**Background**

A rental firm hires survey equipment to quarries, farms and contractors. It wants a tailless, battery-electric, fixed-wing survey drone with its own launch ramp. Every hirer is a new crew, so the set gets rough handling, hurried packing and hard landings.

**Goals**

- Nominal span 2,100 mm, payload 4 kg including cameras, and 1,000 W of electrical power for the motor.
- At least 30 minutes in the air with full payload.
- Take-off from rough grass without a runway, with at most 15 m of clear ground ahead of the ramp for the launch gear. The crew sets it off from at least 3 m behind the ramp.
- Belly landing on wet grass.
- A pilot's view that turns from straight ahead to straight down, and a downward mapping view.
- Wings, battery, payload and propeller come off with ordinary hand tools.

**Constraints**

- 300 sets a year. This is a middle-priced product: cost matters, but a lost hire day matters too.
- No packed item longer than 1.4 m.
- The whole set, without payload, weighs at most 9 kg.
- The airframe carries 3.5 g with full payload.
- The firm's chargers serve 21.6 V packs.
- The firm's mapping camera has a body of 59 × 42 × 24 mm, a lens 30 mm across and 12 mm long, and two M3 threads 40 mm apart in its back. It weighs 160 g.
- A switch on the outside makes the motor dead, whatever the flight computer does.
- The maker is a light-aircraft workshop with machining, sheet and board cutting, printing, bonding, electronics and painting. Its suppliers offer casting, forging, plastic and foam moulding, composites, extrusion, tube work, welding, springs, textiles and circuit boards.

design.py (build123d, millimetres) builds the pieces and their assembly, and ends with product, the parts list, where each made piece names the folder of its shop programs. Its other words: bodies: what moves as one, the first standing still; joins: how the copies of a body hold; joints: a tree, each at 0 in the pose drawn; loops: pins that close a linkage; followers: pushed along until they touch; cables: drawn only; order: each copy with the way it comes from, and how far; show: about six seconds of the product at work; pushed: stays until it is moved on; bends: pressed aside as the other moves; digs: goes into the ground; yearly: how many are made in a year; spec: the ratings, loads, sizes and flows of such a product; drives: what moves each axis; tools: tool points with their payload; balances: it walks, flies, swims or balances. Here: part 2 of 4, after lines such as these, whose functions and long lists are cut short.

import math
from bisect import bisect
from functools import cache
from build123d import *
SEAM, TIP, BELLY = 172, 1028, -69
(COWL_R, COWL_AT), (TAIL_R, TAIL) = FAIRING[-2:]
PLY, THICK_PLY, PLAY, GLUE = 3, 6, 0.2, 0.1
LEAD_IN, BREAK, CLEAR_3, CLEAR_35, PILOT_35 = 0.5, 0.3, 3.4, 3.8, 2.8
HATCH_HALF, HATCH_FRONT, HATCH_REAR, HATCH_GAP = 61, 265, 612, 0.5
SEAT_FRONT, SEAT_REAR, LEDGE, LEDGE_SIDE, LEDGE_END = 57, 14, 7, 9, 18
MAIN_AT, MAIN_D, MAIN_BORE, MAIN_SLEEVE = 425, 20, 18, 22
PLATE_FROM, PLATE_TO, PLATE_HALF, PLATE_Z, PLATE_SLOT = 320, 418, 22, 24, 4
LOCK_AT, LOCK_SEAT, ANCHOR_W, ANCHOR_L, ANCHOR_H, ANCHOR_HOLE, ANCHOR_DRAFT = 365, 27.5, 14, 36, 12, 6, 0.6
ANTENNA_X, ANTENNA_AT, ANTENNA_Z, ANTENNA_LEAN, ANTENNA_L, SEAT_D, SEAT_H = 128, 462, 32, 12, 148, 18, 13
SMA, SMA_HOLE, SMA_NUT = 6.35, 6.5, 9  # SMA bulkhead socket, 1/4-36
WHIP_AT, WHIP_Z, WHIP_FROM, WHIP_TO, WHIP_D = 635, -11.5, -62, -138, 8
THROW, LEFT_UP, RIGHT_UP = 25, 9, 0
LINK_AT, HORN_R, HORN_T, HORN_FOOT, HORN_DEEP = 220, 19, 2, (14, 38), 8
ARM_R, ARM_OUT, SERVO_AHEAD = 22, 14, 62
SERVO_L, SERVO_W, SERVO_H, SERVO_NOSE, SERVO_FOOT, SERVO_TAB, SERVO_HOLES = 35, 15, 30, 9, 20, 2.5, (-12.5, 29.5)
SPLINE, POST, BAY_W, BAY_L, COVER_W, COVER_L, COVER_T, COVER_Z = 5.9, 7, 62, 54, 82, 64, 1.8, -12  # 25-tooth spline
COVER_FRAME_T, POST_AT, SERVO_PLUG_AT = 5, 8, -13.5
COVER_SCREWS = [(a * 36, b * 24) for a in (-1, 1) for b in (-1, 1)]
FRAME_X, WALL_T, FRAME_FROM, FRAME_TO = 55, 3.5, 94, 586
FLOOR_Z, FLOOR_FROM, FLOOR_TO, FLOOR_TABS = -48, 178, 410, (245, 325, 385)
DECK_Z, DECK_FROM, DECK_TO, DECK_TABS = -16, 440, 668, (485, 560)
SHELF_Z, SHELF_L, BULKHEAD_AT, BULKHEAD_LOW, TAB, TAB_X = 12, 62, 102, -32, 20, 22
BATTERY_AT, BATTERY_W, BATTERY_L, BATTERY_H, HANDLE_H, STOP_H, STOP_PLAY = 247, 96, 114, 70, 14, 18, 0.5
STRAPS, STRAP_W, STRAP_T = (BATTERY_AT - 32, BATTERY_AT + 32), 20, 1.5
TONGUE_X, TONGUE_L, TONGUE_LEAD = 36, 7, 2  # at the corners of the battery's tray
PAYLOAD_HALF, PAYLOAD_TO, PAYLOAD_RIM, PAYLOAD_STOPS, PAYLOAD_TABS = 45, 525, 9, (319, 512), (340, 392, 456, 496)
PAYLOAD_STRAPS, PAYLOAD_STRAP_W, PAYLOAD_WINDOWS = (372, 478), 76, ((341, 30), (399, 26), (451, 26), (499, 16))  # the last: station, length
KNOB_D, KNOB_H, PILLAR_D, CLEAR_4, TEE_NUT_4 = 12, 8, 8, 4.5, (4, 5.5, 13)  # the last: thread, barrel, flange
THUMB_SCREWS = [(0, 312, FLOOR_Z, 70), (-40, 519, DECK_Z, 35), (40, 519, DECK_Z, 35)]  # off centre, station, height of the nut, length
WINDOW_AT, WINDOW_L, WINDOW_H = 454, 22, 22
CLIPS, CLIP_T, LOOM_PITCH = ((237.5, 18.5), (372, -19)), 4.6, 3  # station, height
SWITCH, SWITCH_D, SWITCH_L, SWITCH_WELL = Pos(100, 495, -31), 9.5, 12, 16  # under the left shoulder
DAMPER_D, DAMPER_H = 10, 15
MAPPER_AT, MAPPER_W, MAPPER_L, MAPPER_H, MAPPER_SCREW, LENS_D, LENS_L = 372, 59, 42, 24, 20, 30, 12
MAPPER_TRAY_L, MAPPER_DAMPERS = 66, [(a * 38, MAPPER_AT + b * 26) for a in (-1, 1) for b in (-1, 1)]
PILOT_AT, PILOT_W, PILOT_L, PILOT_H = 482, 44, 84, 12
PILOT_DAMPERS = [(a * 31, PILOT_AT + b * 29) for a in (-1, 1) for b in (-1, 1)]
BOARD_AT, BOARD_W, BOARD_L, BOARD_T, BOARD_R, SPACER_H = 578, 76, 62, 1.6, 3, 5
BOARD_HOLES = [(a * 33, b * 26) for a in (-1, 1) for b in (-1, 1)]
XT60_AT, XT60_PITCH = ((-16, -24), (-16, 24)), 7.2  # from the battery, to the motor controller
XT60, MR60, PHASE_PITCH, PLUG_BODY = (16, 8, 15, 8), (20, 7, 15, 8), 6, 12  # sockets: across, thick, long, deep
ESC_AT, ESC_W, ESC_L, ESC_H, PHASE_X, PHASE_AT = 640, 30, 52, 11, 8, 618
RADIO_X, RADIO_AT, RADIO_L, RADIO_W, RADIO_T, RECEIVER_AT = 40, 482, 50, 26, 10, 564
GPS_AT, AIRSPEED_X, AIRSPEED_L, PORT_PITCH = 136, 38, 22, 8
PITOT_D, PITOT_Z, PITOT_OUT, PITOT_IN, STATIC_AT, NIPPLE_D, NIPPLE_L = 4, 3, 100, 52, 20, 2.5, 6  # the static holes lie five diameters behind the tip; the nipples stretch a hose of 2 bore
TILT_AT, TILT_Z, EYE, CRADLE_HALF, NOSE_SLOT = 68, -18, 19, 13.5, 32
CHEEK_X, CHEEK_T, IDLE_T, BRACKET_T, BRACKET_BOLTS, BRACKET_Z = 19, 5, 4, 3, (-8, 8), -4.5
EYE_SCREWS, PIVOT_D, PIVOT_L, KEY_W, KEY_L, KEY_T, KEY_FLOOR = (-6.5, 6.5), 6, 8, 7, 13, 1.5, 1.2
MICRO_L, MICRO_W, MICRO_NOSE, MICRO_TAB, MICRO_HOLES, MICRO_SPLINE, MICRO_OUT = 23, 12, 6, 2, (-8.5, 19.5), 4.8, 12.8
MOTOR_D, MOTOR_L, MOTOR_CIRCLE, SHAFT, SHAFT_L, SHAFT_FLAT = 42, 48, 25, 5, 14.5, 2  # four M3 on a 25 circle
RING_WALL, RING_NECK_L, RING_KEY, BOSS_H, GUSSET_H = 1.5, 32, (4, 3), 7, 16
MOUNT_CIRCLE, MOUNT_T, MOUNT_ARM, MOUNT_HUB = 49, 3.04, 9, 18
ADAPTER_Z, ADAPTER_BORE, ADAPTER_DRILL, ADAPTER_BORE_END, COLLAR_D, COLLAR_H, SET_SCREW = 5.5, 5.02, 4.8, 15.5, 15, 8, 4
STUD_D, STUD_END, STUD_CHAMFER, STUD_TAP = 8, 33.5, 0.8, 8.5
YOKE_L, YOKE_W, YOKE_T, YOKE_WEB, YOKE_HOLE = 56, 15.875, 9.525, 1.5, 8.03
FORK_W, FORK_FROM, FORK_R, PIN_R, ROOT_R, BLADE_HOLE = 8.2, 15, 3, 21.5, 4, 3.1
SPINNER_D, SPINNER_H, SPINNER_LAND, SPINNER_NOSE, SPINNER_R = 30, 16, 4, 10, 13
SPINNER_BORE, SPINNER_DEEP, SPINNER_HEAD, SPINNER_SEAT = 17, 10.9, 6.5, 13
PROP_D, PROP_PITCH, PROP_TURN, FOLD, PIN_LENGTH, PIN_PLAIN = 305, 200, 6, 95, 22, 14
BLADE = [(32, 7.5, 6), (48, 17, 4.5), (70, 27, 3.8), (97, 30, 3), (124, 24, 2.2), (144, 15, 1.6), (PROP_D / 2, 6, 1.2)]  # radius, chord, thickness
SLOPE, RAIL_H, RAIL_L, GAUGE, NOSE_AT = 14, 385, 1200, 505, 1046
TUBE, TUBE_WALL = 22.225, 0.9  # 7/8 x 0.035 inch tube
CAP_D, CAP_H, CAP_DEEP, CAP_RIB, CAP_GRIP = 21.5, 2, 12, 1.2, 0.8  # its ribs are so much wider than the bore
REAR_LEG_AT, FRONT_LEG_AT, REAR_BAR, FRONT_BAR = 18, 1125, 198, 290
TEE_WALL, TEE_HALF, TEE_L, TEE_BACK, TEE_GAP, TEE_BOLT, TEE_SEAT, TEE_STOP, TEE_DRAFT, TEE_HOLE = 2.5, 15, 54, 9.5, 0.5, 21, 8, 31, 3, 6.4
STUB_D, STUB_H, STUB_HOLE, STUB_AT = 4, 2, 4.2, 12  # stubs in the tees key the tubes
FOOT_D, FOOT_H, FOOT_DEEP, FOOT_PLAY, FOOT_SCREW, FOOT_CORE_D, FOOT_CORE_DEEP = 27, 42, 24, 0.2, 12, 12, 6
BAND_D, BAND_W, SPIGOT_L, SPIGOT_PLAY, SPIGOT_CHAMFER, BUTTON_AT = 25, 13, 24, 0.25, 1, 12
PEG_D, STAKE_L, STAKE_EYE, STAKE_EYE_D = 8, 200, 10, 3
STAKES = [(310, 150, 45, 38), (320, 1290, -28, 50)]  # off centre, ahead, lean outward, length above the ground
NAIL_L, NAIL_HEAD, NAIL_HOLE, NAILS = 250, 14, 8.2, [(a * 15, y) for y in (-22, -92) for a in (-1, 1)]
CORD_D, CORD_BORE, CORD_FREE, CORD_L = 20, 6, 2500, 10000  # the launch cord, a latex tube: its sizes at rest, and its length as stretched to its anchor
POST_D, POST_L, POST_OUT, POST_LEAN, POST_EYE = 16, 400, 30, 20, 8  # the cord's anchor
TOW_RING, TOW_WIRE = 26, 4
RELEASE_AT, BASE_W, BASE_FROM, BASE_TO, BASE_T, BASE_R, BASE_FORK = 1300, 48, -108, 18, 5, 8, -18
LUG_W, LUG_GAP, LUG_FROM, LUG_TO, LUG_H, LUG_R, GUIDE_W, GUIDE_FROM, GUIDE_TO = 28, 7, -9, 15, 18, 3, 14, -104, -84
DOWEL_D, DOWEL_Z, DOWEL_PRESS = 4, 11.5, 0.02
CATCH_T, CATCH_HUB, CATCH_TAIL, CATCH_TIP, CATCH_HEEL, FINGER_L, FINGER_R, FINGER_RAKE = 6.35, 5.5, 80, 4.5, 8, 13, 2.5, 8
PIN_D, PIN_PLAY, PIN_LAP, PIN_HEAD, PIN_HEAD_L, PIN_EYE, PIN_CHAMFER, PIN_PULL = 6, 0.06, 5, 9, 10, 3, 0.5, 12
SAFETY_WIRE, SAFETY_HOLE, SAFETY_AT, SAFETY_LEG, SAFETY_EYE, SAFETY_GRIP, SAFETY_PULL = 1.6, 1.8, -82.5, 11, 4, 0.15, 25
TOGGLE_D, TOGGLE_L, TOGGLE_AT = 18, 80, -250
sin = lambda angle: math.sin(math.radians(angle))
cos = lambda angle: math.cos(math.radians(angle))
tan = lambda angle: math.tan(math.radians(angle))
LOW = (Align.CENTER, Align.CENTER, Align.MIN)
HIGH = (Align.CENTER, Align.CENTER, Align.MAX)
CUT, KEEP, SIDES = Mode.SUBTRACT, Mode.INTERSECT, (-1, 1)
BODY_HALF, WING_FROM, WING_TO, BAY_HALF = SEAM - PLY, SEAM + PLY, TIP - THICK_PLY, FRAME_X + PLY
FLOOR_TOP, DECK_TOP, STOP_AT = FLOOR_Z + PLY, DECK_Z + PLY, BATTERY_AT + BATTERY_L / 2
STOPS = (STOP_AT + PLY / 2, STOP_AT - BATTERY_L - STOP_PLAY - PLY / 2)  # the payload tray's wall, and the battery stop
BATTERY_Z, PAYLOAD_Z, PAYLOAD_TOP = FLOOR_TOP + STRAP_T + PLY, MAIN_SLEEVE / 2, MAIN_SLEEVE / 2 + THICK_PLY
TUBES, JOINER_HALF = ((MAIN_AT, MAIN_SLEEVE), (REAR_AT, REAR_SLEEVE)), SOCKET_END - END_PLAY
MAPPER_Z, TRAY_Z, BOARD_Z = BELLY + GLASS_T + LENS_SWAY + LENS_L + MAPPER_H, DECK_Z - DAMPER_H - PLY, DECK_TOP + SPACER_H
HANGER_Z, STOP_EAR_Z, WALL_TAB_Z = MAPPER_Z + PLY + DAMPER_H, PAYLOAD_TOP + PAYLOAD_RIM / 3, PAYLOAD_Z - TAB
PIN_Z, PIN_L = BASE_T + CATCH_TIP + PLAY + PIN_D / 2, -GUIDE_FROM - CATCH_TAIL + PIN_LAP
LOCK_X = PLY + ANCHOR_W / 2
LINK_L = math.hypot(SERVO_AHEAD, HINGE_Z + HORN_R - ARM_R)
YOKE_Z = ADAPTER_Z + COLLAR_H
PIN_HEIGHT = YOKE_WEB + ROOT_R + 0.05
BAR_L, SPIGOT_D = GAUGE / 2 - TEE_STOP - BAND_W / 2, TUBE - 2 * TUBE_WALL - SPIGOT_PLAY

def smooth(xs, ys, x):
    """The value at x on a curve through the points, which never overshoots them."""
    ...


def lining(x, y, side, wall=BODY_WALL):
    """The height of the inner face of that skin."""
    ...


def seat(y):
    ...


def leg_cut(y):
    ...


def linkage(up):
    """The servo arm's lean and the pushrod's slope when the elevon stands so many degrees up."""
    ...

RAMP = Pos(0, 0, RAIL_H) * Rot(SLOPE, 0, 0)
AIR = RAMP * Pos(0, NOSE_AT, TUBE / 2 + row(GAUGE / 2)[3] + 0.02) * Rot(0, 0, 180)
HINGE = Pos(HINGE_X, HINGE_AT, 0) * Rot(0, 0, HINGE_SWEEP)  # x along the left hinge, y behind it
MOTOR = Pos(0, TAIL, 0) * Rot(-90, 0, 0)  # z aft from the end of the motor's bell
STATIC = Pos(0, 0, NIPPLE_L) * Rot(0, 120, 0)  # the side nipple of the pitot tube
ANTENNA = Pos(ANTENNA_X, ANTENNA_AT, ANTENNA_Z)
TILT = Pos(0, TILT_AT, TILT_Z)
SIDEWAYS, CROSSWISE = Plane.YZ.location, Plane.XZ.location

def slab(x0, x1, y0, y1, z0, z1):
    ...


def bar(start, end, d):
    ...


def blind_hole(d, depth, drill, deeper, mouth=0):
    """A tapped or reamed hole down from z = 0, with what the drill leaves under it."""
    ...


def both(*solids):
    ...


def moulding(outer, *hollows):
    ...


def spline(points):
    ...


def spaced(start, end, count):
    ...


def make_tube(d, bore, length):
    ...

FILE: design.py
def make_servo_frame():
    with BuildPart() as frame:
        with BuildSketch():
            RectangleRounded(COVER_W, COVER_L, 4)
            RectangleRounded(BAY_W, BAY_L, 3, mode=CUT)
            with Locations(*COVER_SCREWS):
                Circle(0.85, mode=CUT)
        extrude(amount=COVER_FRAME_T)
    return frame.part


def make_servo_cover():
    """The servo is screwed to its two posts"""
    pitch = SERVO_HOLES[1] - SERVO_HOLES[0]
    post = BAY_L / 2 - 0.5 - SERVO_L / 2 - PLAY
    with BuildPart() as cover:
        with BuildSketch():
            RectangleRounded(COVER_W, COVER_L, 4)
            with Locations(*COVER_SCREWS):
                Circle(1.25, mode=CUT)
        extrude(amount=COVER_T)
        with Locations(*[(POST_AT, side * (SERVO_L / 2 + PLAY + post / 2)) for side in (-1, 1)]):
            Box(POST, post, -COVER_Z + 6, align=LOW)
        with Locations((POST_AT, 0)):
            Box(POST, BAY_L - 2, -COVER_Z - SERVO_W / 2 - PLAY, align=LOW)
        with Locations(*[(POST_AT, side * pitch / 2, -COVER_Z) for side in (-1, 1)]):
            Cylinder(0.9, POST, rotation=(0, 90, 0), mode=CUT)
    return cover.part


# ---------------------------------------------------------------- inner frame
def make_side_frame():
    """Drawn in stations and heights."""
    stations = (FRAME_FROM, 110, 135, 170, 210, 252)
    top = [(y, min(lining(BAY_HALF, y, 1) - 1, seat(HATCH_FRONT) - LEDGE - 0.5)) for y in stations]
    top += [(y, seat(y) - LEDGE - 0.5) for y in (HATCH_FRONT, FRAME_TO)]
    bottom = [(y, lining(BAY_HALF, y, -1) + 0.8) for y in (*stations, 320, 390, 440, 490, 540, FRAME_TO)]
    with BuildPart() as frame:
        with BuildSketch():
            Polygon(*[(y, round(z, 1)) for y, z in bottom + top[::-1]], align=None)
            for y, d in TUBES:
                with Locations((y, 0)):
                    Circle((d + GLUE) / 2, mode=CUT)
            with Locations(*[(y, FLOOR_Z + PLY / 2) for y in FLOOR_TABS], *[(y, DECK_Z + PLY / 2) for y in DECK_TABS], (GPS_AT, SHELF_Z + PLY / 2)):
                Rectangle(TAB + PLAY, PLY + PLAY, mode=CUT)
            with Locations((BULKHEAD_AT + PLY / 2, -8)):
                Rectangle(PLY + PLAY, TAB + PLAY, mode=CUT)
            with Locations((STOPS[1], FLOOR_TOP + STOP_H - 5)):
                Rectangle(PLY + PLAY, 10 + PLAY, mode=CUT)
            with Locations((WINDOW_AT, 0)):
                RectangleRounded(WINDOW_L, WINDOW_H, 4, mode=CUT)
            for y, z, length, height in ((143, -17, 50, 38), (205, 3, 52, 56), (273, 2, 60, 70), (339, 1, 54, 68), (393, -8, 30, 56), (494, 6, 44, 24)):
                with Locations((y, z)):
                    RectangleRounded(length, height, 10, mode=CUT)
        extrude(amount=PLY, dir=(0, 0, 1))
    return frame.part


def make_floor():
    with BuildPart() as floor:
        with BuildSketch():
            with Locations((0, (FLOOR_FROM + FLOOR_TO) / 2)):
                Rectangle(2 * FRAME_X, FLOOR_TO - FLOOR_FROM)
            with Locations(*[(0, y) for y in FLOOR_TABS]):
                Rectangle(2 * BAY_HALF, TAB)
            with Locations(*[(side * TAB_X, y) for side in SIDES for y in STOPS]):
                Rectangle(TAB + PLAY, PLY + PLAY, mode=CUT)
            with Locations((0, MAPPER_AT)):
                RectangleRounded(MAPPER_W + 10, MAPPER_L + 10, 6, mode=CUT)
            with Locations(THUMB_SCREWS[0][:2]):
                Circle(TEE_NUT_4[1] / 2, mode=CUT)
        extrude(amount=PLY)
    return floor.part


def over_tongues(half, height):
    """The outline of a wall across the floor: two tabs go into the floor, and the battery tray's tongues lie under its shoulders."""
    foot, shoulder = TONGUE_X - PLAY, BATTERY_Z - FLOOR_TOP + PLAY
    side = [(TAB_X - TAB / 2, 0), (TAB_X - TAB / 2, -PLY), (TAB_X + TAB / 2, -PLY), (TAB_X + TAB / 2, 0), (foot, 0), (foot, shoulder), (half, shoulder), (half, height)]
    return [*side, *[(-x, z) for x, z in side[::-1]]]


def make_battery_stop():
    """It takes the battery's weight at landing, and holds the front of its tray down."""
    with BuildPart() as stop:
        with BuildSketch():
            Polygon(*over_tongues(FRAME_X, STOP_H), align=None)
            with Locations((0, STOP_H - 5)):
                Rectangle(2 * BAY_HALF, 10)
        extrude(amount=PLY)
    return stop.part


def make_battery_tray():
    """The pack is strapped to it on the bench, and slides with it along the floor."""
    half, end = BATTERY_W / 2 + STRAP_T, BATTERY_L / 2
    with BuildPart() as plate:
        with BuildSketch():
            with BuildLine():
                Polyline((0, end), (TONGUE_X, end), (TONGUE_X, end + PLY), (TONGUE_X + TONGUE_LEAD, end + TONGUE_L), (half - TONGUE_LEAD, end + TONGUE_L), (half, end + PLY), (half, 0))
                mirror(about=Plane.XZ)
                mirror(about=Plane.YZ)
            make_face()
            with Locations(*[(side * half, y - BATTERY_AT) for side in SIDES for y in STRAPS]):
                Rectangle(2 * STRAP_T, STRAP_W + 1, mode=CUT)
            with GridLocations(0, 52, 1, 2):
                RectangleRounded(72, 42, 10, mode=CUT)
        extrude(amount=PLY)
    return plate.part


def make_payload_tray():
    """It lies on the main sleeve, over the centre of gravity, and lifts out after three thumb screws. The load is strapped on it between two stops."""
    with BuildPart() as plate:
        with BuildSketch():
            with Locations((0, (STOP_AT + PLY + PAYLOAD_TO) / 2)):
                Rectangle(2 * PAYLOAD_HALF, PAYLOAD_TO - STOP_AT - PLY)
            with Locations(*[(0, y) for y in PAYLOAD_TABS]):
                Rectangle(2 * (PAYLOAD_HALF + PLY), TAB)
            with Locations(*[(side * (PAYLOAD_STRAP_W + PLY) / 2, y) for side in SIDES for y in PAYLOAD_STRAPS]):
                Rectangle(PLY, STRAP_W + 2, mode=CUT)
            for y, length in PAYLOAD_WINDOWS:
                with Locations((-18, y), (18, y)):
                    RectangleRounded(26, length, 5, mode=CUT)
            with Locations(*[(x, y) for x, y, *_ in THUMB_SCREWS]):
                Circle(CLEAR_4 / 2, mode=CUT)
            with Locations(*MAPPER_DAMPERS):
                Circle(2.5, mode=CUT)  # for the screwdriver
        extrude(amount=THICK_PLY)
    return plate.part


def make_payload_cheek():
    """A side of the tray, in stations and heights. Its saddle sits astride the main sleeve, and passes the launch's push to it."""
    front, rim, low, saddle = STOP_AT + PLY, PAYLOAD_TOP + PAYLOAD_RIM, HANGER_Z - PLY, MAIN_SLEEVE / 2 + PLAY
    with BuildPart() as cheek:
        with BuildSketch():
            Polygon((front, rim), (front, BATTERY_Z + 4), (front + 6, BATTERY_Z + 4), (front + 26, low), (MAIN_AT - saddle - 2, low), (MAIN_AT - saddle, low + 4), (MAIN_AT - saddle, 0),
                    (MAIN_AT, 0), (MAIN_AT, 4), (PAYLOAD_TO, 4), (PAYLOAD_TO, rim), align=None)
            with Locations((STOPS[0], WALL_TAB_Z)):
                Rectangle(PLY, TAB)
            with Locations((MAIN_AT, 0)):
                Circle(saddle, mode=CUT)
            with Locations(*[(y, PAYLOAD_Z + THICK_PLY / 2) for y in PAYLOAD_TABS]):
                Rectangle(TAB + PLAY, THICK_PLY + PLAY, mode=CUT)
            with Locations((MAPPER_AT, HANGER_Z + PLY / 2)):
                Rectangle(TAB + PLAY, PLY + PLAY, mode=CUT)
            with Locations(*[(y, STOP_EAR_Z + PAYLOAD_RIM / 2) for y in PAYLOAD_STOPS]):
                Rectangle(PLY + PLAY, PAYLOAD_RIM, mode=CUT)
        extrude(amount=PLY, dir=(0, 0, 1))
    return cheek.part


def make_payload_wall():
    """The tray's front. It stands in the floor behind the battery, takes its weight at launch, and holds the rear of its tray down."""
    with BuildPart() as wall:
        with BuildSketch():
            with Locations((0, FLOOR_TOP)):
                Polygon(*over_tongues(PAYLOAD_HALF + PLY, PAYLOAD_TOP - FLOOR_TOP), align=None)
            with Locations(*[(side * (PAYLOAD_HALF + PLY), WALL_TAB_Z) for side in SIDES]):
                Rectangle(2 * PLY + PLAY, TAB + PLAY, mode=CUT)
            with Locations((-21, -14), (21, -14)):
                RectangleRounded(26, 30, 6, mode=CUT)  # cooling air
        extrude(amount=PLY, dir=(0, 0, 1))
    return wall.part


def make_payload_stop():
    with BuildPart() as stop:
        with BuildSketch():
            with Locations((0, PAYLOAD_TOP + PAYLOAD_RIM / 2)):
                Rectangle(2 * PAYLOAD_HALF, PAYLOAD_RIM)
            with Locations((0, STOP_EAR_Z)):
                Rectangle(2 * (PAYLOAD_HALF + PLY), PAYLOAD_TOP + PAYLOAD_RIM - STOP_EAR_Z, align=(Align.CENTER, Align.MIN))
        extrude(amount=PLY)
    return stop.part


def make_camera_hanger():
    """It spans between the cheeks, and the mapping camera's dampers hang under it."""
    with BuildPart() as hanger:
        with BuildSketch():
            with Locations((0, MAPPER_AT)):
                Rectangle(2 * PAYLOAD_HALF, MAPPER_TRAY_L)
                Rectangle(2 * (PAYLOAD_HALF + PLY), TAB)
                RectangleRounded(MAPPER_W, MAPPER_L, 8, mode=CUT)
            with Locations(*MAPPER_DAMPERS):
                Circle(CLEAR_3 / 2, mode=CUT)
        extrude(amount=PLY)
    return hanger.part


def make_deck():
    """It carries radios, power board and, on its tongue, the motor controller. The autopilot hangs under its notch."""
    notch = [(PILOT_W / 2 + 2, PILOT_AT + PILOT_L / 2 + 2), (PILOT_W / 2 + 2, DECK_FROM)]
    half = [*notch, (FRAME_X, DECK_FROM), (FRAME_X, DECK_TABS[1] + 16), (BOARD_W / 2 + 2, BOARD_AT + 33), (ESC_W / 2 + 1, BOARD_AT + 34), (ESC_W / 2 + 1, DECK_TO)]
    with BuildPart() as deck:
        with BuildSketch():
            Polygon(*half, *[(-x, y) for x, y in half[::-1]], align=None)
            with Locations(*[(side * FRAME_X, y) for side in SIDES for y in DECK_TABS]):
                Rectangle(2 * PLY, TAB)
            with Locations(*PILOT_DAMPERS, *[(x, BOARD_AT + y) for x, y in BOARD_HOLES]):
                Circle(1.7, mode=CUT)
            with Locations(*[(x, y) for x, y, *_ in THUMB_SCREWS[1:]]):
                Circle(TEE_NUT_4[1] / 2, mode=CUT)
            with Locations((0, BOARD_AT - 4)):
                RectangleRounded(42, 52, 10, mode=CUT)
        extrude(amount=PLY)
    return deck.part


def make_nose_bulkhead():
    top = SHELF_Z + PLY
    with BuildPart() as bulkhead:
        with BuildSketch():
            with Locations((0, (top + BULKHEAD_LOW) / 2)):
                RectangleRounded(2 * FRAME_X, top - BULKHEAD_LOW, 4)
            with Locations((0, -8)):
                Rectangle(2 * BAY_HALF, TAB)
            with Locations(*[(x, BRACKET_Z) for x in BRACKET_BOLTS]):
                Circle(2, mode=CUT)
            with Locations((-37, -8), (37, -8)):
                RectangleRounded(22, 30, 6, mode=CUT)  # cooling air and the tilt servo's lead
        extrude(amount=PLY)
    return bulkhead.part


def make_nose_shelf():
    with BuildPart() as shelf:
        with BuildSketch():
            with Locations((0, BULKHEAD_AT + PLY + SHELF_L / 2)):
                Rectangle(2 * FRAME_X, SHELF_L)
            with Locations((0, GPS_AT)):
                Rectangle(2 * BAY_HALF, TAB)
                Circle(14, mode=CUT)
            with Locations((-AIRSPEED_X, GPS_AT)):
                SlotOverall(40, 16, rotation=90, mode=CUT)
        extrude(amount=PLY)
    return shelf.part


def tray(length, dampers, windows, screws=()):
    with BuildPart() as plate:
        with BuildSketch():
            with Locations((0, sum(y for _, y in dampers) / len(dampers))):
                RectangleRounded(2 * dampers[-1][0] + 14, length, 7)
            with Locations(*dampers, *screws):
                Circle(1.7, mode=CUT)
            with Locations(*windows):
                SlotOverall(24, 14, mode=CUT)
        extrude(amount=PLY)
    return plate.part


def make_autopilot_tray():
    return tray(PILOT_L, PILOT_DAMPERS, [(0, PILOT_AT - 18), (0, PILOT_AT + 18)])


def make_camera_tray():
    return tray(MAPPER_TRAY_L, MAPPER_DAMPERS, [(0, MAPPER_AT)], [(side * MAPPER_SCREW, MAPPER_AT) for side in (-1, 1)])


def make_power_board():
    with BuildPart() as board:
        with BuildSketch():
            RectangleRounded(BOARD_W, BOARD_L, BOARD_R)
            with Locations(*BOARD_HOLES):
                Circle(1.6, mode=CUT)
            with Locations(*XT60_AT), GridLocations(XT60_PITCH, 0, 2, 1):
                Circle(2.25, mode=CUT)
        extrude(amount=BOARD_T)
    return board.part


def make_camera_bracket():
    """Origin on the tilt axis. The servo sits in its left cheek and the pivot runs in the right one."""
    back = BULKHEAD_AT - TILT_AT
    with BuildPart() as bracket:
        add(slab(-CRADLE_HALF - 0.5 - IDLE_T, CHEEK_X + CHEEK_T, back - BRACKET_T, back, -9, -TILT_Z))
        add(slab(CHEEK_X, CHEEK_X + CHEEK_T, MICRO_HOLES[0] - 4, back, -9, 9))
        add(slab(-CRADLE_HALF - 0.5 - IDLE_T, -CRADLE_HALF - 0.5, -7, back, -9, 9))
        fillet(bracket.edges().filter_by(Axis.X).filter_by(lambda edge: edge.center().Y < 0), 4)
        add(slab(CHEEK_X, CHEEK_X + CHEEK_T, -MICRO_NOSE - PLAY, MICRO_L - MICRO_NOSE + PLAY, -MICRO_W / 2 - PLAY, MICRO_W / 2 + PLAY), mode=CUT)
        add([bar((CHEEK_X, y, 0), (CHEEK_X + CHEEK_T, y, 0), 1.8) for y in MICRO_HOLES], mode=CUT)
        add(bar((-30, 0, 0), (0, 0, 0), PIVOT_D + 0.3), mode=CUT)
        add([bar((x, back - BRACKET_T, BRACKET_Z - TILT_Z), (x, back, BRACKET_Z - TILT_Z), CLEAR_3) for x in BRACKET_BOLTS], mode=CUT)
        add([bar((x, back - BRACKET_T, 0), (x, back, 0), 6) for x in EYE_SCREWS], mode=CUT)  # for the screwdriver
    return bracket.part


def make_camera_cradle():
    """The servo's arm keys into its left side. The arm's screw is reached through the hollow pivot."""
    half = EYE / 2 + PLAY
    with BuildPart() as cradle:
        with BuildSketch(Plane.YZ):
            with Locations((3, 0)):
                RectangleRounded(18, EYE - 3, 3)
        extrude(amount=CRADLE_HALF, both=True)
        add(slab(-half, half, -10, 10, -12, 12), mode=CUT)
        with BuildSketch(Plane.YZ.offset(CRADLE_HALF)):
            with Locations(((KEY_L - KEY_W) / 2, 0)):
                SlotOverall(KEY_L + PLAY, KEY_W + PLAY)
        extrude(amount=-KEY_T, mode=CUT)
        add([bar((0, 0, 0), (CRADLE_HALF, 0, 0), 4.5), bar((-CRADLE_HALF, 0, 0), (0, 0, 0), PIVOT_D + GLUE)], mode=CUT)
        add([bar((0, 9, 0), (0, 13, 0), 5), *[bar((x, 9, 0), (x, 13, 0), 2.3) for x in EYE_SCREWS]], mode=CUT)
    return cradle.part


def make_tilt_arm():
    """Origin on the end of the servo's spline."""
    with BuildPart() as arm:
        with BuildSketch(Plane.XY.offset(KEY_FLOOR)):
            with Locations(((KEY_L - KEY_W) / 2, 0)):
                SlotOverall(KEY_L, KEY_W)
        extrude(amount=-KEY_T)
        Cylinder(KEY_W / 2, 2.5, align=HIGH)
        Cylinder(MICRO_SPLINE / 2, 2.5, align=HIGH, mode=CUT)
        Hole(1.1)
    return arm.part


# ---------------------------------------------------------------- motor and propeller
def make_motor_ring():
    """The end of the fairing, a duct round the motor. Its neck and two keys are glued into the foam, and four bosses carry the mount. Origin at its mouth, z aft."""
    shoulder, face, bore = COWL_AT - TAIL, -MOTOR_L - MOUNT_T, TAIL_R - RING_WALL
    front = shoulder - RING_NECK_L
    with BuildPart() as ring:
        with BuildSketch(Plane.XZ):
            Polygon((TAIL_R, 0), (COWL_R, shoulder), (TAIL_R, shoulder), (TAIL_R, front + LEAD_IN), (TAIL_R - LEAD_IN, front), (bore, front), (bore, shoulder + RING_WALL),
                    (COWL_R - RING_WALL - 0.5, shoulder + 4), (bore, 0), align=None)
        revolve(axis=Axis.Z)
        add(both(slab(TAIL_R - 1, TAIL_R + RING_KEY[0], -RING_KEY[1] / 2, RING_KEY[1] / 2, front, shoulder - PLAY)))
        for turn in (45, 135, 225, 315):
            with BuildSketch(Plane.XZ.rotated((0, 0, turn))):
                inner = (MOUNT_CIRCLE - MOUNT_ARM) / 2
                Polygon((inner, face), (inner, face - BOSS_H), (bore + 0.5, face - GUSSET_H), (bore + 0.5, face), align=None)
            extrude(amount=MOUNT_ARM / 2, both=True)
        with Locations((0, 0, face)), PolarLocations(MOUNT_CIRCLE / 2, 4, 45):
            Cylinder(2, BOSS_H - 1, align=HIGH, mode=CUT)
    return ring.part


def make_motor_mount():
    """A cross, which leaves the duct and the vents in the motor's base open"""
    with BuildPart() as mount:
        with BuildSketch():
            Circle(MOUNT_HUB / 2)
            for turn in (45, 135):
                SlotOverall(2 * (TAIL_R - RING_WALL - PLAY), MOUNT_ARM, rotation=turn)
            Circle(5, mode=CUT)
            for circle in (MOTOR_CIRCLE, MOUNT_CIRCLE):
                with PolarLocations(circle / 2, 4, 45):
                    Circle(1.7, mode=CUT)
        extrude(amount=MOUNT_T)
    return mount.part


def make_motor_stator():
    """Base, bearing tube and twelve wound teeth"""
    with BuildPart() as stator:
        Cylinder(16, 7, align=HIGH)
        Cylinder(8, MOTOR_L - 7, align=HIGH)
        with BuildSketch(Plane.XY.offset(-12)):
            Circle(17.4)
            with PolarLocations(15, 12):
                Rectangle(9, 1.6, mode=CUT)
        extrude(amount=-26)
        Hole(SHAFT / 2 + 0.03)
        with PolarLocations(MOTOR_CIRCLE / 2, 4, 45):
            Hole(1.5, 6)
        with PolarLocations(12, 4):
            Hole(2.5, 7)
    return stator.part


def make_motor_rotor():
    """Bell with its magnets, and the shaft: a flat behind the bell, and a collar ahead of the stator's base. Origin on the bell's end"""
    with BuildPart() as rotor:
        with BuildSketch(Plane.XZ):
            Polygon((0, SHAFT_L), (0, -MOTOR_L - 2), (4, -MOTOR_L - 2), (4, -MOTOR_L - 0.05), (SHAFT / 2, -MOTOR_L - 0.05), (SHAFT / 2, -6.95), (6, -6.95), (6, -5), (17.8, -5),
                    (17.8, 10 - MOTOR_L), (MOTOR_D / 2, 10 - MOTOR_L), (MOTOR_D / 2, -4), (MOTOR_D / 2 - 3, 0), (SHAFT / 2, 0), (SHAFT / 2, SHAFT_L), align=None)
        revolve(axis=Axis.Z)
        with Locations((0, 0, -5)), PolarLocations(12, 6):
            Cylinder(3.5, 5, align=LOW, mode=CUT)
        add(slab(-3, 3, SHAFT_FLAT, 3, ADAPTER_Z, SHAFT_L), mode=CUT)
    return rotor.part


def make_prop_adapter():
    """A set screw M4 bears on the shaft's flat. Its stud is M8, and tapped M3 for the spinner."""
    with BuildPart() as adapter:
        with BuildSketch(Plane.XZ):
            Polygon((0, ADAPTER_Z), (COLLAR_D / 2 - BREAK, ADAPTER_Z), (COLLAR_D / 2, ADAPTER_Z + BREAK), (COLLAR_D / 2, YOKE_Z), (STUD_D / 2, YOKE_Z),
                    (STUD_D / 2, STUD_END - STUD_CHAMFER), (STUD_D / 2 - STUD_CHAMFER, STUD_END), (0, STUD_END), align=None)
        revolve(axis=Axis.Z)
        add(Pos(0, 0, STUD_END) * blind_hole(3, STUD_TAP, 2.5, 2), mode=CUT)
        add(Pos(0, 0, ADAPTER_Z) * Rot(180, 0, 0) * blind_hole(ADAPTER_BORE, ADAPTER_BORE_END - ADAPTER_Z, ADAPTER_DRILL, 0.6, BREAK), mode=CUT)
        add(bar((0, 0, ADAPTER_Z + COLLAR_H / 2), (0, COLLAR_D, ADAPTER_Z + COLLAR_H / 2), SET_SCREW), mode=CUT)
    return adapter.part

def make_prop_yoke():
    """The web under each fork stops the blade when it is open."""
    with BuildPart() as yoke:
        Box(YOKE_L, YOKE_W, YOKE_T, align=LOW)
        Hole(YOKE_HOLE / 2)
        chamfer(yoke.edges().filter_by(GeomType.CIRCLE).sort_by(Axis.Z)[0], LEAD_IN)
        with BuildSketch(Plane.XY.offset(YOKE_WEB)):
            with Locations(*[(side * (FORK_FROM + 10), 0) for side in (-1, 1)]):
                RectangleRounded(20, FORK_W, FORK_R)
        extrude(amount=YOKE_T, mode=CUT)
        with Locations(*[(side * PIN_R, 0, PIN_HEIGHT) for side in (-1, 1)]):
            Cylinder(BLADE_HOLE / 2, YOKE_W, rotation=(90, 0, 0), mode=CUT)
    return yoke.part


def make_spinner():
    with BuildPart() as spinner:
        with BuildSketch(Plane.XZ):
            with BuildLine():
                Polyline((SPINNER_NOSE / 2, SPINNER_H), (SPINNER_HEAD / 2, SPINNER_H), (SPINNER_HEAD / 2, SPINNER_SEAT), (CLEAR_3 / 2, SPINNER_SEAT), (CLEAR_3 / 2, SPINNER_DEEP),
                         (SPINNER_BORE / 2, SPINNER_DEEP), (SPINNER_BORE / 2, 0), (SPINNER_D / 2, 0), (SPINNER_D / 2, SPINNER_LAND))
                RadiusArc((SPINNER_D / 2, SPINNER_LAND), (SPINNER_NOSE / 2, SPINNER_H), -SPINNER_R)
            make_face()
        revolve(axis=Axis.Z)
    return spinner.part


def make_blade():
    """Origin on its pin; x outward, z aft."""
    sections, (radii, *columns) = [], zip(*BLADE)
    for radius in spaced(radii[0], radii[-1], 12):
        chord, thickness = (smooth(radii, column, radius) for column in columns)
        pitch = math.degrees(math.atan(PROP_PITCH / (2 * math.pi * radius)))
        faces = [spline([Vector(0, side * chord / 2 * cos(turn), side * thickness / 2 * sin(turn)) for turn in range(0, 181, 30)]) for side in SIDES]
        sections.append(Pos(radius - PIN_R, 0, 0) * Rot(-pitch, 0, 0) * Wire(faces))
    with BuildPart() as blade:
        with BuildSketch(Plane.XZ):
            Circle(ROOT_R)
            Rectangle(12, 2 * ROOT_R, align=(Align.MIN, Align.CENTER))
            Circle(BLADE_HOLE / 2, mode=CUT)
        extrude(amount=(FORK_W - PLAY) / 2, both=True)
        add(Solid.make_loft(sections))
    return blade.part


# ---------------------------------------------------------------- bought units
def cased(width, length, height, radius, sockets=(), fins=0):
    """A cased unit on z = 0, with sockets (x, y, width, length) and cooling fins in its top."""
    with BuildPart() as unit:
        with BuildSketch():
            RectangleRounded(width, length, radius)
        extrude(amount=height)
        chamfer(unit.edges().group_by(Axis.Z)[-1], min(radius / 2, 1.5))
        for x, y, across, along in sockets:
            with Locations((x, y, height)):
                Box(across, along, 2, align=HIGH, mode=CUT)
        if fins:
            with Locations((0, 0, height)), GridLocations(3.5, 0, fins, 1):
                Box(1.8, length * 0.6, 3, align=HIGH, mode=CUT)
    return unit.part


def make_battery():
    """The pack, with a webbing handle along its top."""
    end = BATTERY_L / 2 - 2
    arch = lambda inset: [(inset - end, 0), (end - inset, 0), (end - inset - 8, HANDLE_H - inset), (inset - end + 8, HANDLE_H - inset)]
    with BuildPart() as battery:
        add(cased(BATTERY_W, BATTERY_L, BATTERY_H, 9))
        with BuildSketch(Plane.YZ):
            with Locations((0, BATTERY_H)):
                Polygon(*arch(0), align=None)
                Polygon(*arch(STRAP_T), align=None, mode=CUT)
        extrude(amount=STRAP_W / 2, both=True)
    return battery.part


def make_strap(width, height):
    """Shut round what is so wide and high, and stands on z = 0."""
    with BuildPart() as strap:
        with BuildSketch(Plane.XZ):
            with Locations((0, height / 2)):
                RectangleRounded(width + 2 * STRAP_T, height + 2 * STRAP_T, 2)
                Rectangle(width, height, mode=CUT)
        extrude(amount=STRAP_W / 2, both=True)
    return strap.part


PILOT_SOCKETS = {"camera": (-12, -34), "tilt": (12, -34), "airspeed": (12, -27), "gps": (0, -27), "left servo": (12, -10), "right servo": (-12, -10),
                 "telemetry": (-12, 14), "receiver": (-16, 33), "controller": (-5, 33), "power": (5, 33), "servo rail": (16, 33)}


def make_autopilot():
    return cased(PILOT_W, PILOT_L, PILOT_H, 5, [(x, y, 8, 4) for x, y in PILOT_SOCKETS.values()])


def make_controller():
    return cased(ESC_W, ESC_L, ESC_H, 2, fins=7)


def make_radio():
    return cased(RADIO_W, RADIO_L, RADIO_T, 2, fins=6)


def make_gps():
    with BuildPart() as gps:
        Cylinder(24, 13, align=LOW)
        fillet(gps.edges().group_by(Axis.Z)[-1], 5)
    return gps.part


def make_pitot():
    """Pitot-static tube: the bore in its tip leads to the nipple at its end, and four holes round it lead to the nipple at its side."""
    length = PITOT_OUT + PITOT_IN
    with BuildPart() as pitot:
        Cylinder(PITOT_D / 2, length, align=LOW)
        fillet(pitot.edges().group_by(Axis.Z)[-1], 1.2)
        Cylinder(NIPPLE_D / 2, NIPPLE_L, align=HIGH)
        add(STATIC * bar((0, 0, 0), (0, 0, PITOT_D + NIPPLE_L), NIPPLE_D))
        Hole(0.6)
        add(STATIC * bar((0, 0, PITOT_D / 2), (0, 0, PITOT_D + NIPPLE_L), 1.2), mode=CUT)
        with Locations((0, 0, length - STATIC_AT)), PolarLocations(PITOT_D / 2, 4):
            Cylinder(0.4, 1.6, rotation=(0, 90, 0), mode=CUT)
    return pitot.part


def make_airspeed_sensor():
    """Its two ports point ahead."""
    with BuildPart() as sensor:
        add(cased(18, AIRSPEED_L, 9, 2))
        for d, mode in ((NIPPLE_D, Mode.ADD), (1.2, CUT)):
            add([bar((side * PORT_PITCH / 2, -AIRSPEED_L / 2, 5), (side * PORT_PITCH / 2, -AIRSPEED_L / 2 - NIPPLE_L, 5), d) for side in SIDES], mode=mode)
    return sensor.part


def make_mapping_camera():
    """It hangs under its tray and looks down."""
    with BuildPart() as camera:
        with BuildSketch():
            RectangleRounded(MAPPER_W, MAPPER_L, 4)
        extrude(amount=-MAPPER_H)
        with Locations((0, 0, -MAPPER_H)):
            Cylinder(LENS_D / 2, LENS_L, align=HIGH)
        with Locations((0, 0, -MAPPER_H - LENS_L)):
            Cylinder(11, 1.5, align=LOW, mode=CUT)
        with Locations((-MAPPER_SCREW, 0), (MAPPER_SCREW, 0)):
            Hole(1.5, 6)
    return camera.part


def make_pilot_camera():
    with BuildPart() as camera:
        with BuildSketch(Plane.XZ.offset(-10)):
            RectangleRounded(EYE, EYE, 2)
        extrude(amount=17)
        add(bar((0, -7, 0), (0, -16, 0), 14))
        add(bar((0, -15, 0), (0, -16, 0), 10), mode=CUT)
        add([bar((x, 10, 0), (x, 6, 0), 2) for x in EYE_SCREWS], mode=CUT)
    return camera.part


def make_damper():
    with BuildPart() as damper:
        Cylinder(DAMPER_D / 2, DAMPER_H, align=LOW)
        with Locations((0, 0, 0), (0, 0, DAMPER_H)):
            Cylinder(1.5, 12, mode=CUT)
    return damper.part


def make_socket(width, length, height, deep):
    """A keyed socket on z = 0, open upward."""
    with BuildPart() as socket:
        Box(width, length, height, align=LOW)
        with Locations((0, 0, height)):
            Box(width - 2, length - 2, deep, align=HIGH, mode=CUT)
            with Locations((0, length / 2 - 1)):
                Box(1.5, 1.2, deep, align=HIGH)
    return socket.part


def make_plug(width, length, height, deep):
    """Its plug: the shoulder is on z = 0."""
    with BuildPart() as plug:
        Box(width - 2.1, length - 2.1, deep - 0.2, align=HIGH)
        with Locations((0, length / 2 - 1)):
            Box(1.7, 1.4, deep, align=HIGH, mode=CUT)
        Box(width, length, height, align=LOW)
    return plug.part


def make_cable_clip():
    """Its adhesive back is on z = 0."""
    with BuildPart() as clip:
        Box(4 * LOOM_PITCH + 3, 10, CLIP_T, align=LOW)
        with Locations((0, 0, 1)):
            Box(4 * LOOM_PITCH, 10, CLIP_T - 2, align=LOW, mode=CUT)
            Box(1.5, 10, CLIP_T, align=LOW, mode=CUT)
    return clip.part


def make_standoff():
    """Its shoulder is on z = 0, with the stud under it."""
    with BuildPart() as standoff:
        with BuildSketch():
            RegularPolygon(2.75, 6, major_radius=False)
        extrude(amount=SPACER_H)
        Cylinder(1.5, 8, align=HIGH)
        with Locations((0, 0, SPACER_H)):
            Hole(1.5, SPACER_H - 0.8)
    return standoff.part


def make_tee_nut(d, barrel, flange):
    """Its flange is on z = 0. The prongs are left off"""
    with BuildPart() as tee_nut:
        Cylinder(flange / 2, 1, align=LOW)
        Cylinder(barrel / 2, PLY - PLAY, align=HIGH)
        Hole(d / 2)
    return tee_nut.part


def make_thumb_screw(length):
    """A collar lifts its head over the tray's rim. The knurl is left off"""
    with BuildPart() as thumb_screw:
        Cylinder(PILLAR_D / 2, PAYLOAD_RIM, align=LOW)
        with Locations((0, 0, PAYLOAD_RIM)):
            Cylinder(KNOB_D / 2, KNOB_H, align=LOW)
        Cylinder(TEE_NUT_4[0] / 2, length, align=HIGH)
        chamfer([thumb_screw.edges().filter_by(GeomType.CIRCLE).sort_by(Axis.Z)[end] for end in (0, -1)], LEAD_IN)
    return thumb_screw.part


def make_arming_switch():
    """Its rim bears on z = 0, and its button points down."""
    with BuildPart() as switch:
        Cylinder(SWITCH_D / 2, SWITCH_L, align=LOW)
        Cylinder(SWITCH_WELL / 2 - 1, 1, align=HIGH)
        Cylinder(3.5, 3, align=HIGH)
    return switch.part


def make_antenna_socket():
    with BuildPart() as socket:
        add(bar((0, 0, -3), (0, 0, SMA_NUT + 5), SMA))
        add(bar((0, 0, -5), (0, 0, -3), 9))
        add(bar((0, 0, -11), (0, 0, -5), 4))
    return socket.part


def make_antenna():
    """SMA plug, knuckle and tapered sheath."""
    side = [(0, 6), (SMA / 2, 6), (SMA / 2, 0), (4.5, 0), (4.5, 7), (6, 8), (6, 20), (5, 21), (5, 23), (6.2, 24), (6, 60), (2.6, ANTENNA_L - 20), (2.4, ANTENNA_L - 1.5), (1.4, ANTENNA_L), (0, ANTENNA_L)]
    with BuildPart() as antenna:
        with BuildSketch(Plane.XZ):
            Polygon(*side, align=None)
        revolve(axis=Axis.Z)
    return antenna.part


def make_whip():
    with BuildPart() as whip:
        Cylinder(WHIP_D / 2, WHIP_FROM - WHIP_TO, align=LOW)
        fillet(whip.edges().group_by(Axis.Z)[-1], 3)
    return whip.part


# ---------------------------------------------------------------- ramp
def leg_holes(y, drop):
    return [(FOOT_SCREW, "y", PILOT_35, False), (leg_cut(y) + TEE_STOP - drop, "y", STUB_HOLE, True), (leg_cut(y) - STUB_AT, "x", STUB_HOLE, True)]


# Length, and holes: where, along which axis, diameter, through both walls
RAIL = RAIL_L, [(y, "x", STUB_HOLE, True) for y in (REAR_LEG_AT, FRONT_LEG_AT)]
REAR_LEG, FRONT_LEG = ((leg_cut(y), leg_holes(y, drop)) for y, drop in ((REAR_LEG_AT, REAR_BAR), (FRONT_LEG_AT, FRONT_BAR)))
CROSSBAR_HALF = BAR_L, [(BUTTON_AT, "y", CLEAR_35, False), (BAR_L - STUB_AT, "y", STUB_HOLE, True)]


def drilled_tube(length, holes):
    with BuildPart() as tube:
        add(make_tube(TUBE, TUBE - 2 * TUBE_WALL, length))
        for z, axis, d, through in holes:
            out = Vector(axis == "x", axis == "y") * TUBE
            add(bar(Vector(0, 0, z) - out, Vector(0, 0, z) + out * through, d), mode=CUT)
    return tube.part


def make_rail():
    return drilled_tube(*RAIL)


def make_rear_leg():
    return drilled_tube(*REAR_LEG)


def make_front_leg():
    return drilled_tube(*FRONT_LEG)


def make_crossbar_half():
    return drilled_tube(*CROSSBAR_HALF)


def make_rail_cap():
    """It covers the sawn edge that the wing slides off."""
    bore = TUBE / 2 - TUBE_WALL
    with BuildPart() as cap:
        Cylinder(CAP_D / 2, CAP_H, align=LOW)
        fillet(cap.edges().group_by(Axis.Z)[-1], CAP_H - LEAD_IN)
        Cylinder(bore - CAP_RIB, CAP_DEEP, align=HIGH)
        with Locations(*[(0, 0, -CAP_DEEP * k / 4) for k in (1, 2, 3)]):
            Cylinder(bore + CAP_GRIP / 2, CAP_RIB)
        chamfer(cap.edges().group_by(Axis.Z)[0], LEAD_IN)
        Cylinder(bore - CAP_RIB - 2, CAP_DEEP, align=HIGH, mode=CUT)
    return cap.part


def make_coupler():
    """It joins the halves of a crossbar; its collar is the black band."""
    with BuildPart() as coupler:
        Cylinder(SPIGOT_D / 2, BAND_W + 2 * SPIGOT_L)
        chamfer(coupler.edges().filter_by(GeomType.CIRCLE), SPIGOT_CHAMFER)
        Cylinder(BAND_D / 2, BAND_W)
        add([bar((0, -TUBE, side * (BAND_W / 2 + BUTTON_AT)), (0, TUBE, side * (BAND_W / 2 + BUTTON_AT)), PILOT_35) for side in (-1, 1)], mode=CUT)
    return coupler.part


def make_foot():
    """Origin on the floor of its socket."""
    centre = FOOT_DEEP - FOOT_H + FOOT_D / 2
    bore = (TUBE + FOOT_PLAY) / 2
    with BuildPart() as foot:
        with BuildSketch(Plane.XZ):
            with BuildLine():
                Polyline((0, centre - FOOT_D / 2), (0, -FOOT_CORE_DEEP), (FOOT_CORE_D / 2, -FOOT_CORE_DEEP), (FOOT_CORE_D / 2, 0), (bore, 0),
                         (bore, FOOT_DEEP - LEAD_IN), (bore + LEAD_IN, FOOT_DEEP), (FOOT_D / 2 - LEAD_IN, FOOT_DEEP), (FOOT_D / 2, FOOT_DEEP - LEAD_IN), (FOOT_D / 2, centre))
                RadiusArc((FOOT_D / 2, centre), (0, centre - FOOT_D / 2), FOOT_D / 2)
            make_face()
        revolve(axis=Axis.Z)
        add(bar((0, 0, FOOT_SCREW), (0, -FOOT_D, FOOT_SCREW), CLEAR_35), mode=CUT)
    return foot.part


@cache
def tee_form():
    """Half a tee: one tube passes along x, the other ends in it along y. Its back is open, so that the wing slides over it."""
    outside = TUBE / 2 + TEE_WALL
    with BuildPart() as shell:
        Cylinder(outside, 2 * TEE_HALF + 2, rotation=(0, 90, 0))
        add(bar((0, 0, 0), (0, TEE_L + 1, 0), 2 * outside - 0.2))
        with BuildSketch(Plane.XY.offset(TEE_GAP)):
            with Locations((0, TEE_STOP / 2)):
                RectangleRounded(2 * TEE_HALF + 2, TEE_STOP + 4, 4)
        extrude(amount=TEE_WALL, taper=TEE_DRAFT)
    with BuildPart() as plan:
        with BuildSketch(Plane.XY.offset(TEE_GAP)):
            with Locations((0, (TEE_L - TEE_BACK) / 2)):
                Rectangle(2 * TEE_HALF, TEE_L + TEE_BACK)
        extrude(amount=outside + 1, taper=TEE_DRAFT)
    through = bar((-TEE_HALF - 5, 0, 0), (TEE_HALF + 5, 0, 0), TUBE)
    socket = bar((0, TEE_STOP - 2, 0), (0, TEE_L + 5, 0), TUBE).split(Plane((0, TEE_STOP, TUBE / 2), z_dir=(0, cos(TEE_DRAFT), -sin(TEE_DRAFT))), Keep.TOP)
    stub = Solid.make_cone(STUB_D / 2 - STUB_H * tan(TEE_DRAFT), STUB_D / 2 + tan(TEE_DRAFT), STUB_H + 1, Plane((0, 0, TUBE / 2 - STUB_H)))
    recess = Solid.make_cone(7.3, 7.3 + 10 * tan(TEE_DRAFT), 10, Plane((0, TEE_BOLT, TEE_SEAT)))
    return shell.solid() & plan.solid(), [through - stub, socket - Pos(0, TEE_STOP + STUB_AT, 0) * stub], [recess.fillet(1, [recess.edges().sort_by(Axis.Z)[0]])]


def tee_half(hole):
    outer, below, above = tee_form()
    return moulding(outer, *below, *above, bar((0, TEE_BOLT, 0), (0, TEE_BOLT, TEE_SEAT), hole))


def make_tee_half():
    return tee_half(TEE_HOLE)


def make_tapped_tee_half():
    """The same casting, tapped M6."""
    return tee_half(6)


def make_stake(d, eye, lean, out):
    """The capped head of a tubular stake; its top is on z = 0. What is driven into the ground is left off"""
    with BuildPart() as stake:
        Cylinder(d / 2, out + d, align=HIGH)
        chamfer(stake.edges().group_by(Axis.Z)[-1], 1)
        split(bisect_by=Plane((0, 0, -out), z_dir=(-sin(lean), 0, cos(lean))), keep=Keep.TOP)
        with Locations((0, 0, -STAKE_EYE)):
            Cylinder(eye / 2, 2 * d, rotation=(90, 0, 0), mode=CUT)
    return stake.part


def make_nail():
    """What is driven into the ground is left off"""
    with BuildPart() as nail:
        with BuildSketch(Plane.XZ):
            Polygon((0, -BASE_T), (PEG_D / 2, -BASE_T), (PEG_D / 2, 0), (NAIL_HEAD / 2, 0), (NAIL_HEAD / 2, 1.5), (PEG_D / 2, 2.5), (0, 2.5), align=None)
        revolve(axis=Axis.Z)
    return nail.part


def make_toggle():
    """The handle of a lanyard, which is knotted through its middle."""
    with BuildPart() as toggle:
        Cylinder(TOGGLE_D / 2, TOGGLE_L, rotation=(0, 90, 0))
        fillet(toggle.edges().filter_by(GeomType.CIRCLE), 4)
        Cylinder(PIN_EYE / 2, TOGGLE_D, rotation=(90, 0, 0), mode=CUT)
    return toggle.part


# ---------------------------------------------------------------- release
def make_release_base():
    """Two lugs carry the hook and the ring, and a guide carries the pin. The plate is forked between the lugs, so that the thrown hook swings right over and the turf stops it."""
    with BuildPart() as base:
        with BuildSketch():
            with Locations((0, (BASE_FROM + BASE_TO) / 2)):
                RectangleRounded(BASE_W, BASE_TO - BASE_FROM, BASE_R)
            with Locations(*NAILS):
                Circle(NAIL_HOLE / 2, mode=CUT)
            with Locations((0, BASE_TO)):
                SlotOverall(2 * (BASE_TO - BASE_FORK), LUG_GAP, rotation=90, mode=CUT)
        extrude(amount=BASE_T)
        with BuildSketch():
            with Locations(*[(side * (LUG_W + LUG_GAP) / 4, (LUG_FROM + LUG_TO) / 2) for side in SIDES]):
                RectangleRounded((LUG_W - LUG_GAP) / 2, LUG_TO - LUG_FROM, LUG_R)
            with Locations((0, (GUIDE_FROM + GUIDE_TO) / 2)):
                RectangleRounded(GUIDE_W, GUIDE_TO - GUIDE_FROM, LUG_R)
        extrude(amount=LUG_H)
        with Locations(Plane.YZ.offset(LUG_W / 2)), Locations((0, DOWEL_Z)):
            CounterSinkHole((DOWEL_D - DOWEL_PRESS) / 2, DOWEL_D / 2 + BREAK, LUG_W + 1, 90)
        with Locations(Plane.XZ.offset(-GUIDE_FROM)), Locations((0, PIN_Z)):
            CounterSinkHole(PIN_D / 2, PIN_D / 2 + LEAD_IN, GUIDE_TO - GUIDE_FROM + 1, 90)
    return base.part


def make_release_hook():
    """Origin on its pivot; x ahead, y up. 
    The finger leans back, so that the ring stays down on the lugs."""
    heel, tip = BASE_T - DOWEL_Z, BASE_T + CATCH_TIP - DOWEL_Z
    with BuildPart() as hook:
        with BuildSketch():
            Circle(CATCH_HUB)
            Polygon((0, CATCH_HUB - 1), (CATCH_HEEL - CATCH_TAIL, tip), (-CATCH_TAIL, tip), (-CATCH_TAIL, heel), (CATCH_HEEL - CATCH_TAIL, heel),
                    (CATCH_HEEL + 2 - CATCH_TAIL, -CATCH_HUB), (0, -CATCH_HUB), align=None)
            with Locations(Rot(0, 0, FINGER_RAKE)):
                Polygon((-FINGER_R, 0), (2 * FINGER_R, 0), (FINGER_R, FINGER_L), (-FINGER_R, FINGER_L), align=None)
                with Locations((0, FINGER_L)):
                    Circle(FINGER_R)
            Circle((DOWEL_D + GLUE) / 2, mode=CUT)
        extrude(amount=CATCH_T)
    return hook.part


def make_dowel():
    with BuildPart() as dowel:
        Cylinder(DOWEL_D / 2, LUG_W, align=LOW)
        chamfer(dowel.edges().filter_by(GeomType.CIRCLE), 0.4)
    return dowel.part


def make_release_pin():
    """Its shoulder is on z = 0. The lanyard is tied through its head, and the safety clip goes through its shank."""
    with BuildPart() as pin:
        Cylinder((PIN_D - PIN_PLAY) / 2, PIN_L, align=HIGH)
        chamfer(pin.edges().group_by(Axis.Z)[0], PIN_CHAMFER)
        Cylinder(PIN_HEAD / 2, PIN_HEAD_L, align=LOW)
        with Locations((0, 0, PIN_HEAD_L / 2)):
            Cylinder(PIN_EYE / 2, PIN_HEAD, rotation=(90, 0, 0), mode=CUT)
        with Locations((0, 0, GUIDE_FROM - SAFETY_AT)):
            Cylinder(SAFETY_HOLE / 2, PIN_D, rotation=(0, 90, 0), mode=CUT)
    return pin.part


def make_safety_clip():
    """An R-clip. Its straight leg lies along x through the pin, and its waved leg springs over it."""
    hump, low = (PIN_D + SAFETY_WIRE) / 2 - SAFETY_GRIP, SAFETY_WIRE + 0.8
    with BuildPart() as clip:
        with BuildLine() as wire:
            Line((-SAFETY_LEG, 0), (SAFETY_LEG + 3, 0))
            eye = JernArc((SAFETY_LEG + 3, 0), (1, 0), SAFETY_EYE, 210)
            Spline(eye @ 1, (5.5, low), (0, hump), (-5.5, low), (-SAFETY_LEG, hump + 2), tangents=[eye % 1, (-1, 0), (-1, 0), (-1, 0), (-1, 1)])
        with BuildSketch(Plane.YZ.offset(-SAFETY_LEG)):
            Circle(SAFETY_WIRE / 2)
        sweep(path=wire.wire())
    return clip.part


def make_tow_ring():
    with BuildPart() as ring:
        Torus(TOW_RING / 2, TOW_WIRE / 2)
    return ring.part


# ---------------------------------------------------------------- standard parts
HEADS = {"ISO7380": {3: (5.7, 1.65, 2), 5: (9.5, 2.75, 3), 6: (10.5, 3.3, 4)}, "ISO4762": {2: (3.8, 2, 1.5), 3: (5.5, 3, 2.5)},
         "ISO7045": {2: (4, 1.6, 1.2)}, "TAPPING": {2.2: (4.2, 1.8, 1.2), 3.5: (6.6, 2.9, 2.2)}}


@cache
def screw(kind, d, length):
    across, height, key = HEADS[kind][d]
    side, top = {"ISO7380": (0.15, 0.45), "ISO4762": (0.9, 0.9)}.get(kind, (0.55, 0.65))
    point, tip = (0.8 * d, 0.1 * d) if kind == "TAPPING" else (0.12 * d, 0.38 * d)
    with BuildPart() as part:
        with BuildSketch(Plane.XZ):
            with BuildLine():
                Polyline((top * across / 2, height), (0, height), (0, -length), (tip, -length), (d / 2, point - length), (d / 2, 0), (across / 2, 0), (across / 2, side * height))
                SagittaArc((across / 2, side * height), (top * across / 2, height), -0.08 * height * (1 - side))
            make_face()
        revolve(axis=Axis.Z)
        with BuildSketch(Plane.XY.offset(height)):
            RegularPolygon(key / 2, 6, major_radius=False)
        extrude(amount=-height * 0.55, mode=CUT)
    return part.part


@cache
def nut(d, flats, height, collar=0):
    with BuildPart() as part:
        with BuildSketch():
            RegularPolygon(flats / 2, 6, major_radius=False)
        extrude(amount=height)
        if collar:
            Cylinder(flats * 0.45, height + collar, align=LOW)
        Hole(d / 2)
    return part.part


def plain(d, length, top=False):
    with BuildPart() as part:
        Cylinder(d / 2, length, align=HIGH if top else LOW)
    return part.part


def insert(d, length):
    with BuildPart() as part:
        Cylinder((d + 1) / 2, length, align=HIGH)
        Hole(d / 2)
    return part.part


# ---------------------------------------------------------------- places
def across(place, flip="y"):
    """The mirrored place, for a piece that is symmetric across its own axis of that name."""
    plane, turn = Plane(place), lambda v: Vector(-v.X, v.Y, v.Z)
    return Plane(turn(plane.origin), turn(plane.x_dir) * (-1 if flip == "x" else 1), turn(plane.z_dir) * (-1 if flip == "z" else 1)).location


def pair(place, flip="y", right=None):
    """A place on the aircraft's left side, and its twin on the right."""
    return [AIR * place, AIR * across(right or place, flip)]


def pairs(places, flip="y"):
    return [pair(place, flip)[side] for side in (0, 1) for place in places]


def plates(x, thickness):
    """The places of an upright plate whose inner face stands x off centre, left and right."""
    return [AIR * Pos(start, 0, 0) * SIDEWAYS for start in (x, -x - thickness)]


def moving(place_at, flip):
    return pair(place_at(LEFT_UP), flip, place_at(RIGHT_UP))


def arm_place(up):
    return SERVO * Rot(0, 0, linkage(up)[0])


def link_place(up):
    lean, slope = linkage(up)
    return HINGE * Pos(LINK_AT, -SERVO_AHEAD - ARM_R * sin(lean), ARM_R * cos(lean)) * Rot(slope, 0, 0)


def clevis_places(then, flip):
    ends = (Pos(0, 0, 0), Pos(0, LINK_L, 0) * Rot(180, 0, 0))
    return [moving(lambda up: link_place(up) * end * then, flip)[side] for side in (0, 1) for end in ends]


UNDER, BACKWARD = Rot(180, 0, 0), Rot(0, 180, 0)
SERVO = HINGE * Plane((LINK_AT - ARM_OUT, -SERVO_AHEAD, 0), (0, -1, 0), (1, 0, 0)).location
TILT_SERVO = AIR * TILT * Plane((CHEEK_X + CHEEK_T + MICRO_TAB, 0, 0), (0, 1, 0), (-1, 0, 0)).location
PROP = AIR * MOTOR * Rot(0, 0, PROP_TURN)
BLADES = [PROP * Rot(0, 0, turn) * Pos(PIN_R, 0, YOKE_Z + PIN_HEIGHT) for turn in (0, 180)]
MOTOR_BASE = AIR * MOTOR * Pos(0, 0, -MOTOR_L) * UNDER  # z ahead from the motor's mounting face
MOUNT_SCREWS, MOTOR_SCREWS = ([MOTOR_BASE * Rot(0, 0, 45 + 90 * k) * Pos(circle / 2, 0, MOUNT_T) for k in range(4)] for circle in (MOUNT_CIRCLE, MOTOR_CIRCLE))
PHASES = Pos(PHASE_X, PHASE_AT, DECK_TOP + ESC_H + MR60[1] / 2) * CROSSWISE  # the mouth of the motor's socket, which looks ahead
PITOT = Pos(0, PITOT_IN, PITOT_Z) * CROSSWISE
SOCKET = ANTENNA * Rot(0, ANTENNA_LEAN, 0)
LOCKS = [Pos(SEAM + side * LOCK_X, LOCK_AT, PLATE_Z) for side in (-1, 1)]
DAMPERS = [AIR * Pos(x, y, z) for places, z in ((MAPPER_DAMPERS, MAPPER_Z + PLY), (PILOT_DAMPERS, TRAY_Z + PLY)) for x, y in places]
BOARD = AIR * Pos(0, BOARD_AT, BOARD_Z)
WALL = lambda y, z: Plane((FRAME_X, y, z), (0, 0, 1), (-1, 0, 0)).location  # on the inner face of the left frame
LEGS = [(side, y, drop) for y, drop in ((REAR_LEG_AT, REAR_BAR), (FRONT_LEG_AT, FRONT_BAR)) for side in SIDES]
TEES = [RAMP * Plane((side * GAUGE / 2, y, 0), (0, -side, 0), (side, 0, 0)).location for side, y, _ in LEGS]
TEES += [RAMP * Plane((side * GAUGE / 2, y, -drop), (0, 0, side), (0, -1, 0)).location for side, y, drop in LEGS]
FEET = [RAMP * Pos(side * GAUGE / 2, y, -TEE_STOP - leg_cut(y)) * Rot(0, 0, 0 if side > 0 else 180) for side, y, _ in LEGS]
BARS = [RAMP * Pos(0, y, -drop) * Rot(0, -90, 0) for _, y, drop in LEGS[::2]]
BAR_HALVES = [place * turn * Pos(0, 0, BAND_W / 2) for place in BARS for turn in (Pos(0, 0, 0), UNDER)]
PEGS = [Pos(side * x, y, 0) * Rot(0, 0, 90 - 90 * side) * Rot(0, lean, 0) * Pos(0, 0, out) for x, y, lean, out in STAKES for side in SIDES]
CAPS = [RAMP * Pos(side * GAUGE / 2, y, 0) * Rot(turn, 0, 0) for side in SIDES for y, turn in ((0, 90), (RAIL_L, -90))]
RELEASE = Pos(0, RELEASE_AT, 0)
RELEASE_PIN, SAFETY = RELEASE * Pos(0, GUIDE_FROM, PIN_Z) * CROSSWISE, RELEASE * Pos(0, SAFETY_AT, PIN_Z) * CROSSWISE
RING_Z = LUG_H + TOW_WIRE / 2
FINGER_Y = -(RING_Z - DOWEL_Z) * tan(FINGER_RAKE) - FINGER_R / cos(FINGER_RAKE)  # where the ring bears
RING = RELEASE * Pos(0, FINGER_Y + math.sqrt((TOW_RING / 2 - TOW_WIRE / 2 / cos(FINGER_RAKE) - 0.02) ** 2 - (CATCH_T / 2) ** 2), RING_Z)
CORD_POST = RELEASE * Pos(0, CORD_L, 0) * Rot(0, 0, 90) * Rot(0, POST_LEAN, 0) * Pos(0, 0, POST_OUT)
TOGGLES = [Pos(x, TOGGLE_AT, TOGGLE_D / 2) for x in (-TOGGLE_L, STAKES[0][0] + 50)]

if __name__ == "__main__":
    tee, tapped_tee, foot, bar_half, coupler = make_tee_half(), make_tapped_tee_half(), make_foot(), make_crossbar_half(), make_coupler()
    rear_stake, front_stake = (make_stake(PEG_D, STAKE_EYE_D, lean, out) for _, _, lean, out in STAKES)
    nail, toggle = make_nail(), make_toggle()
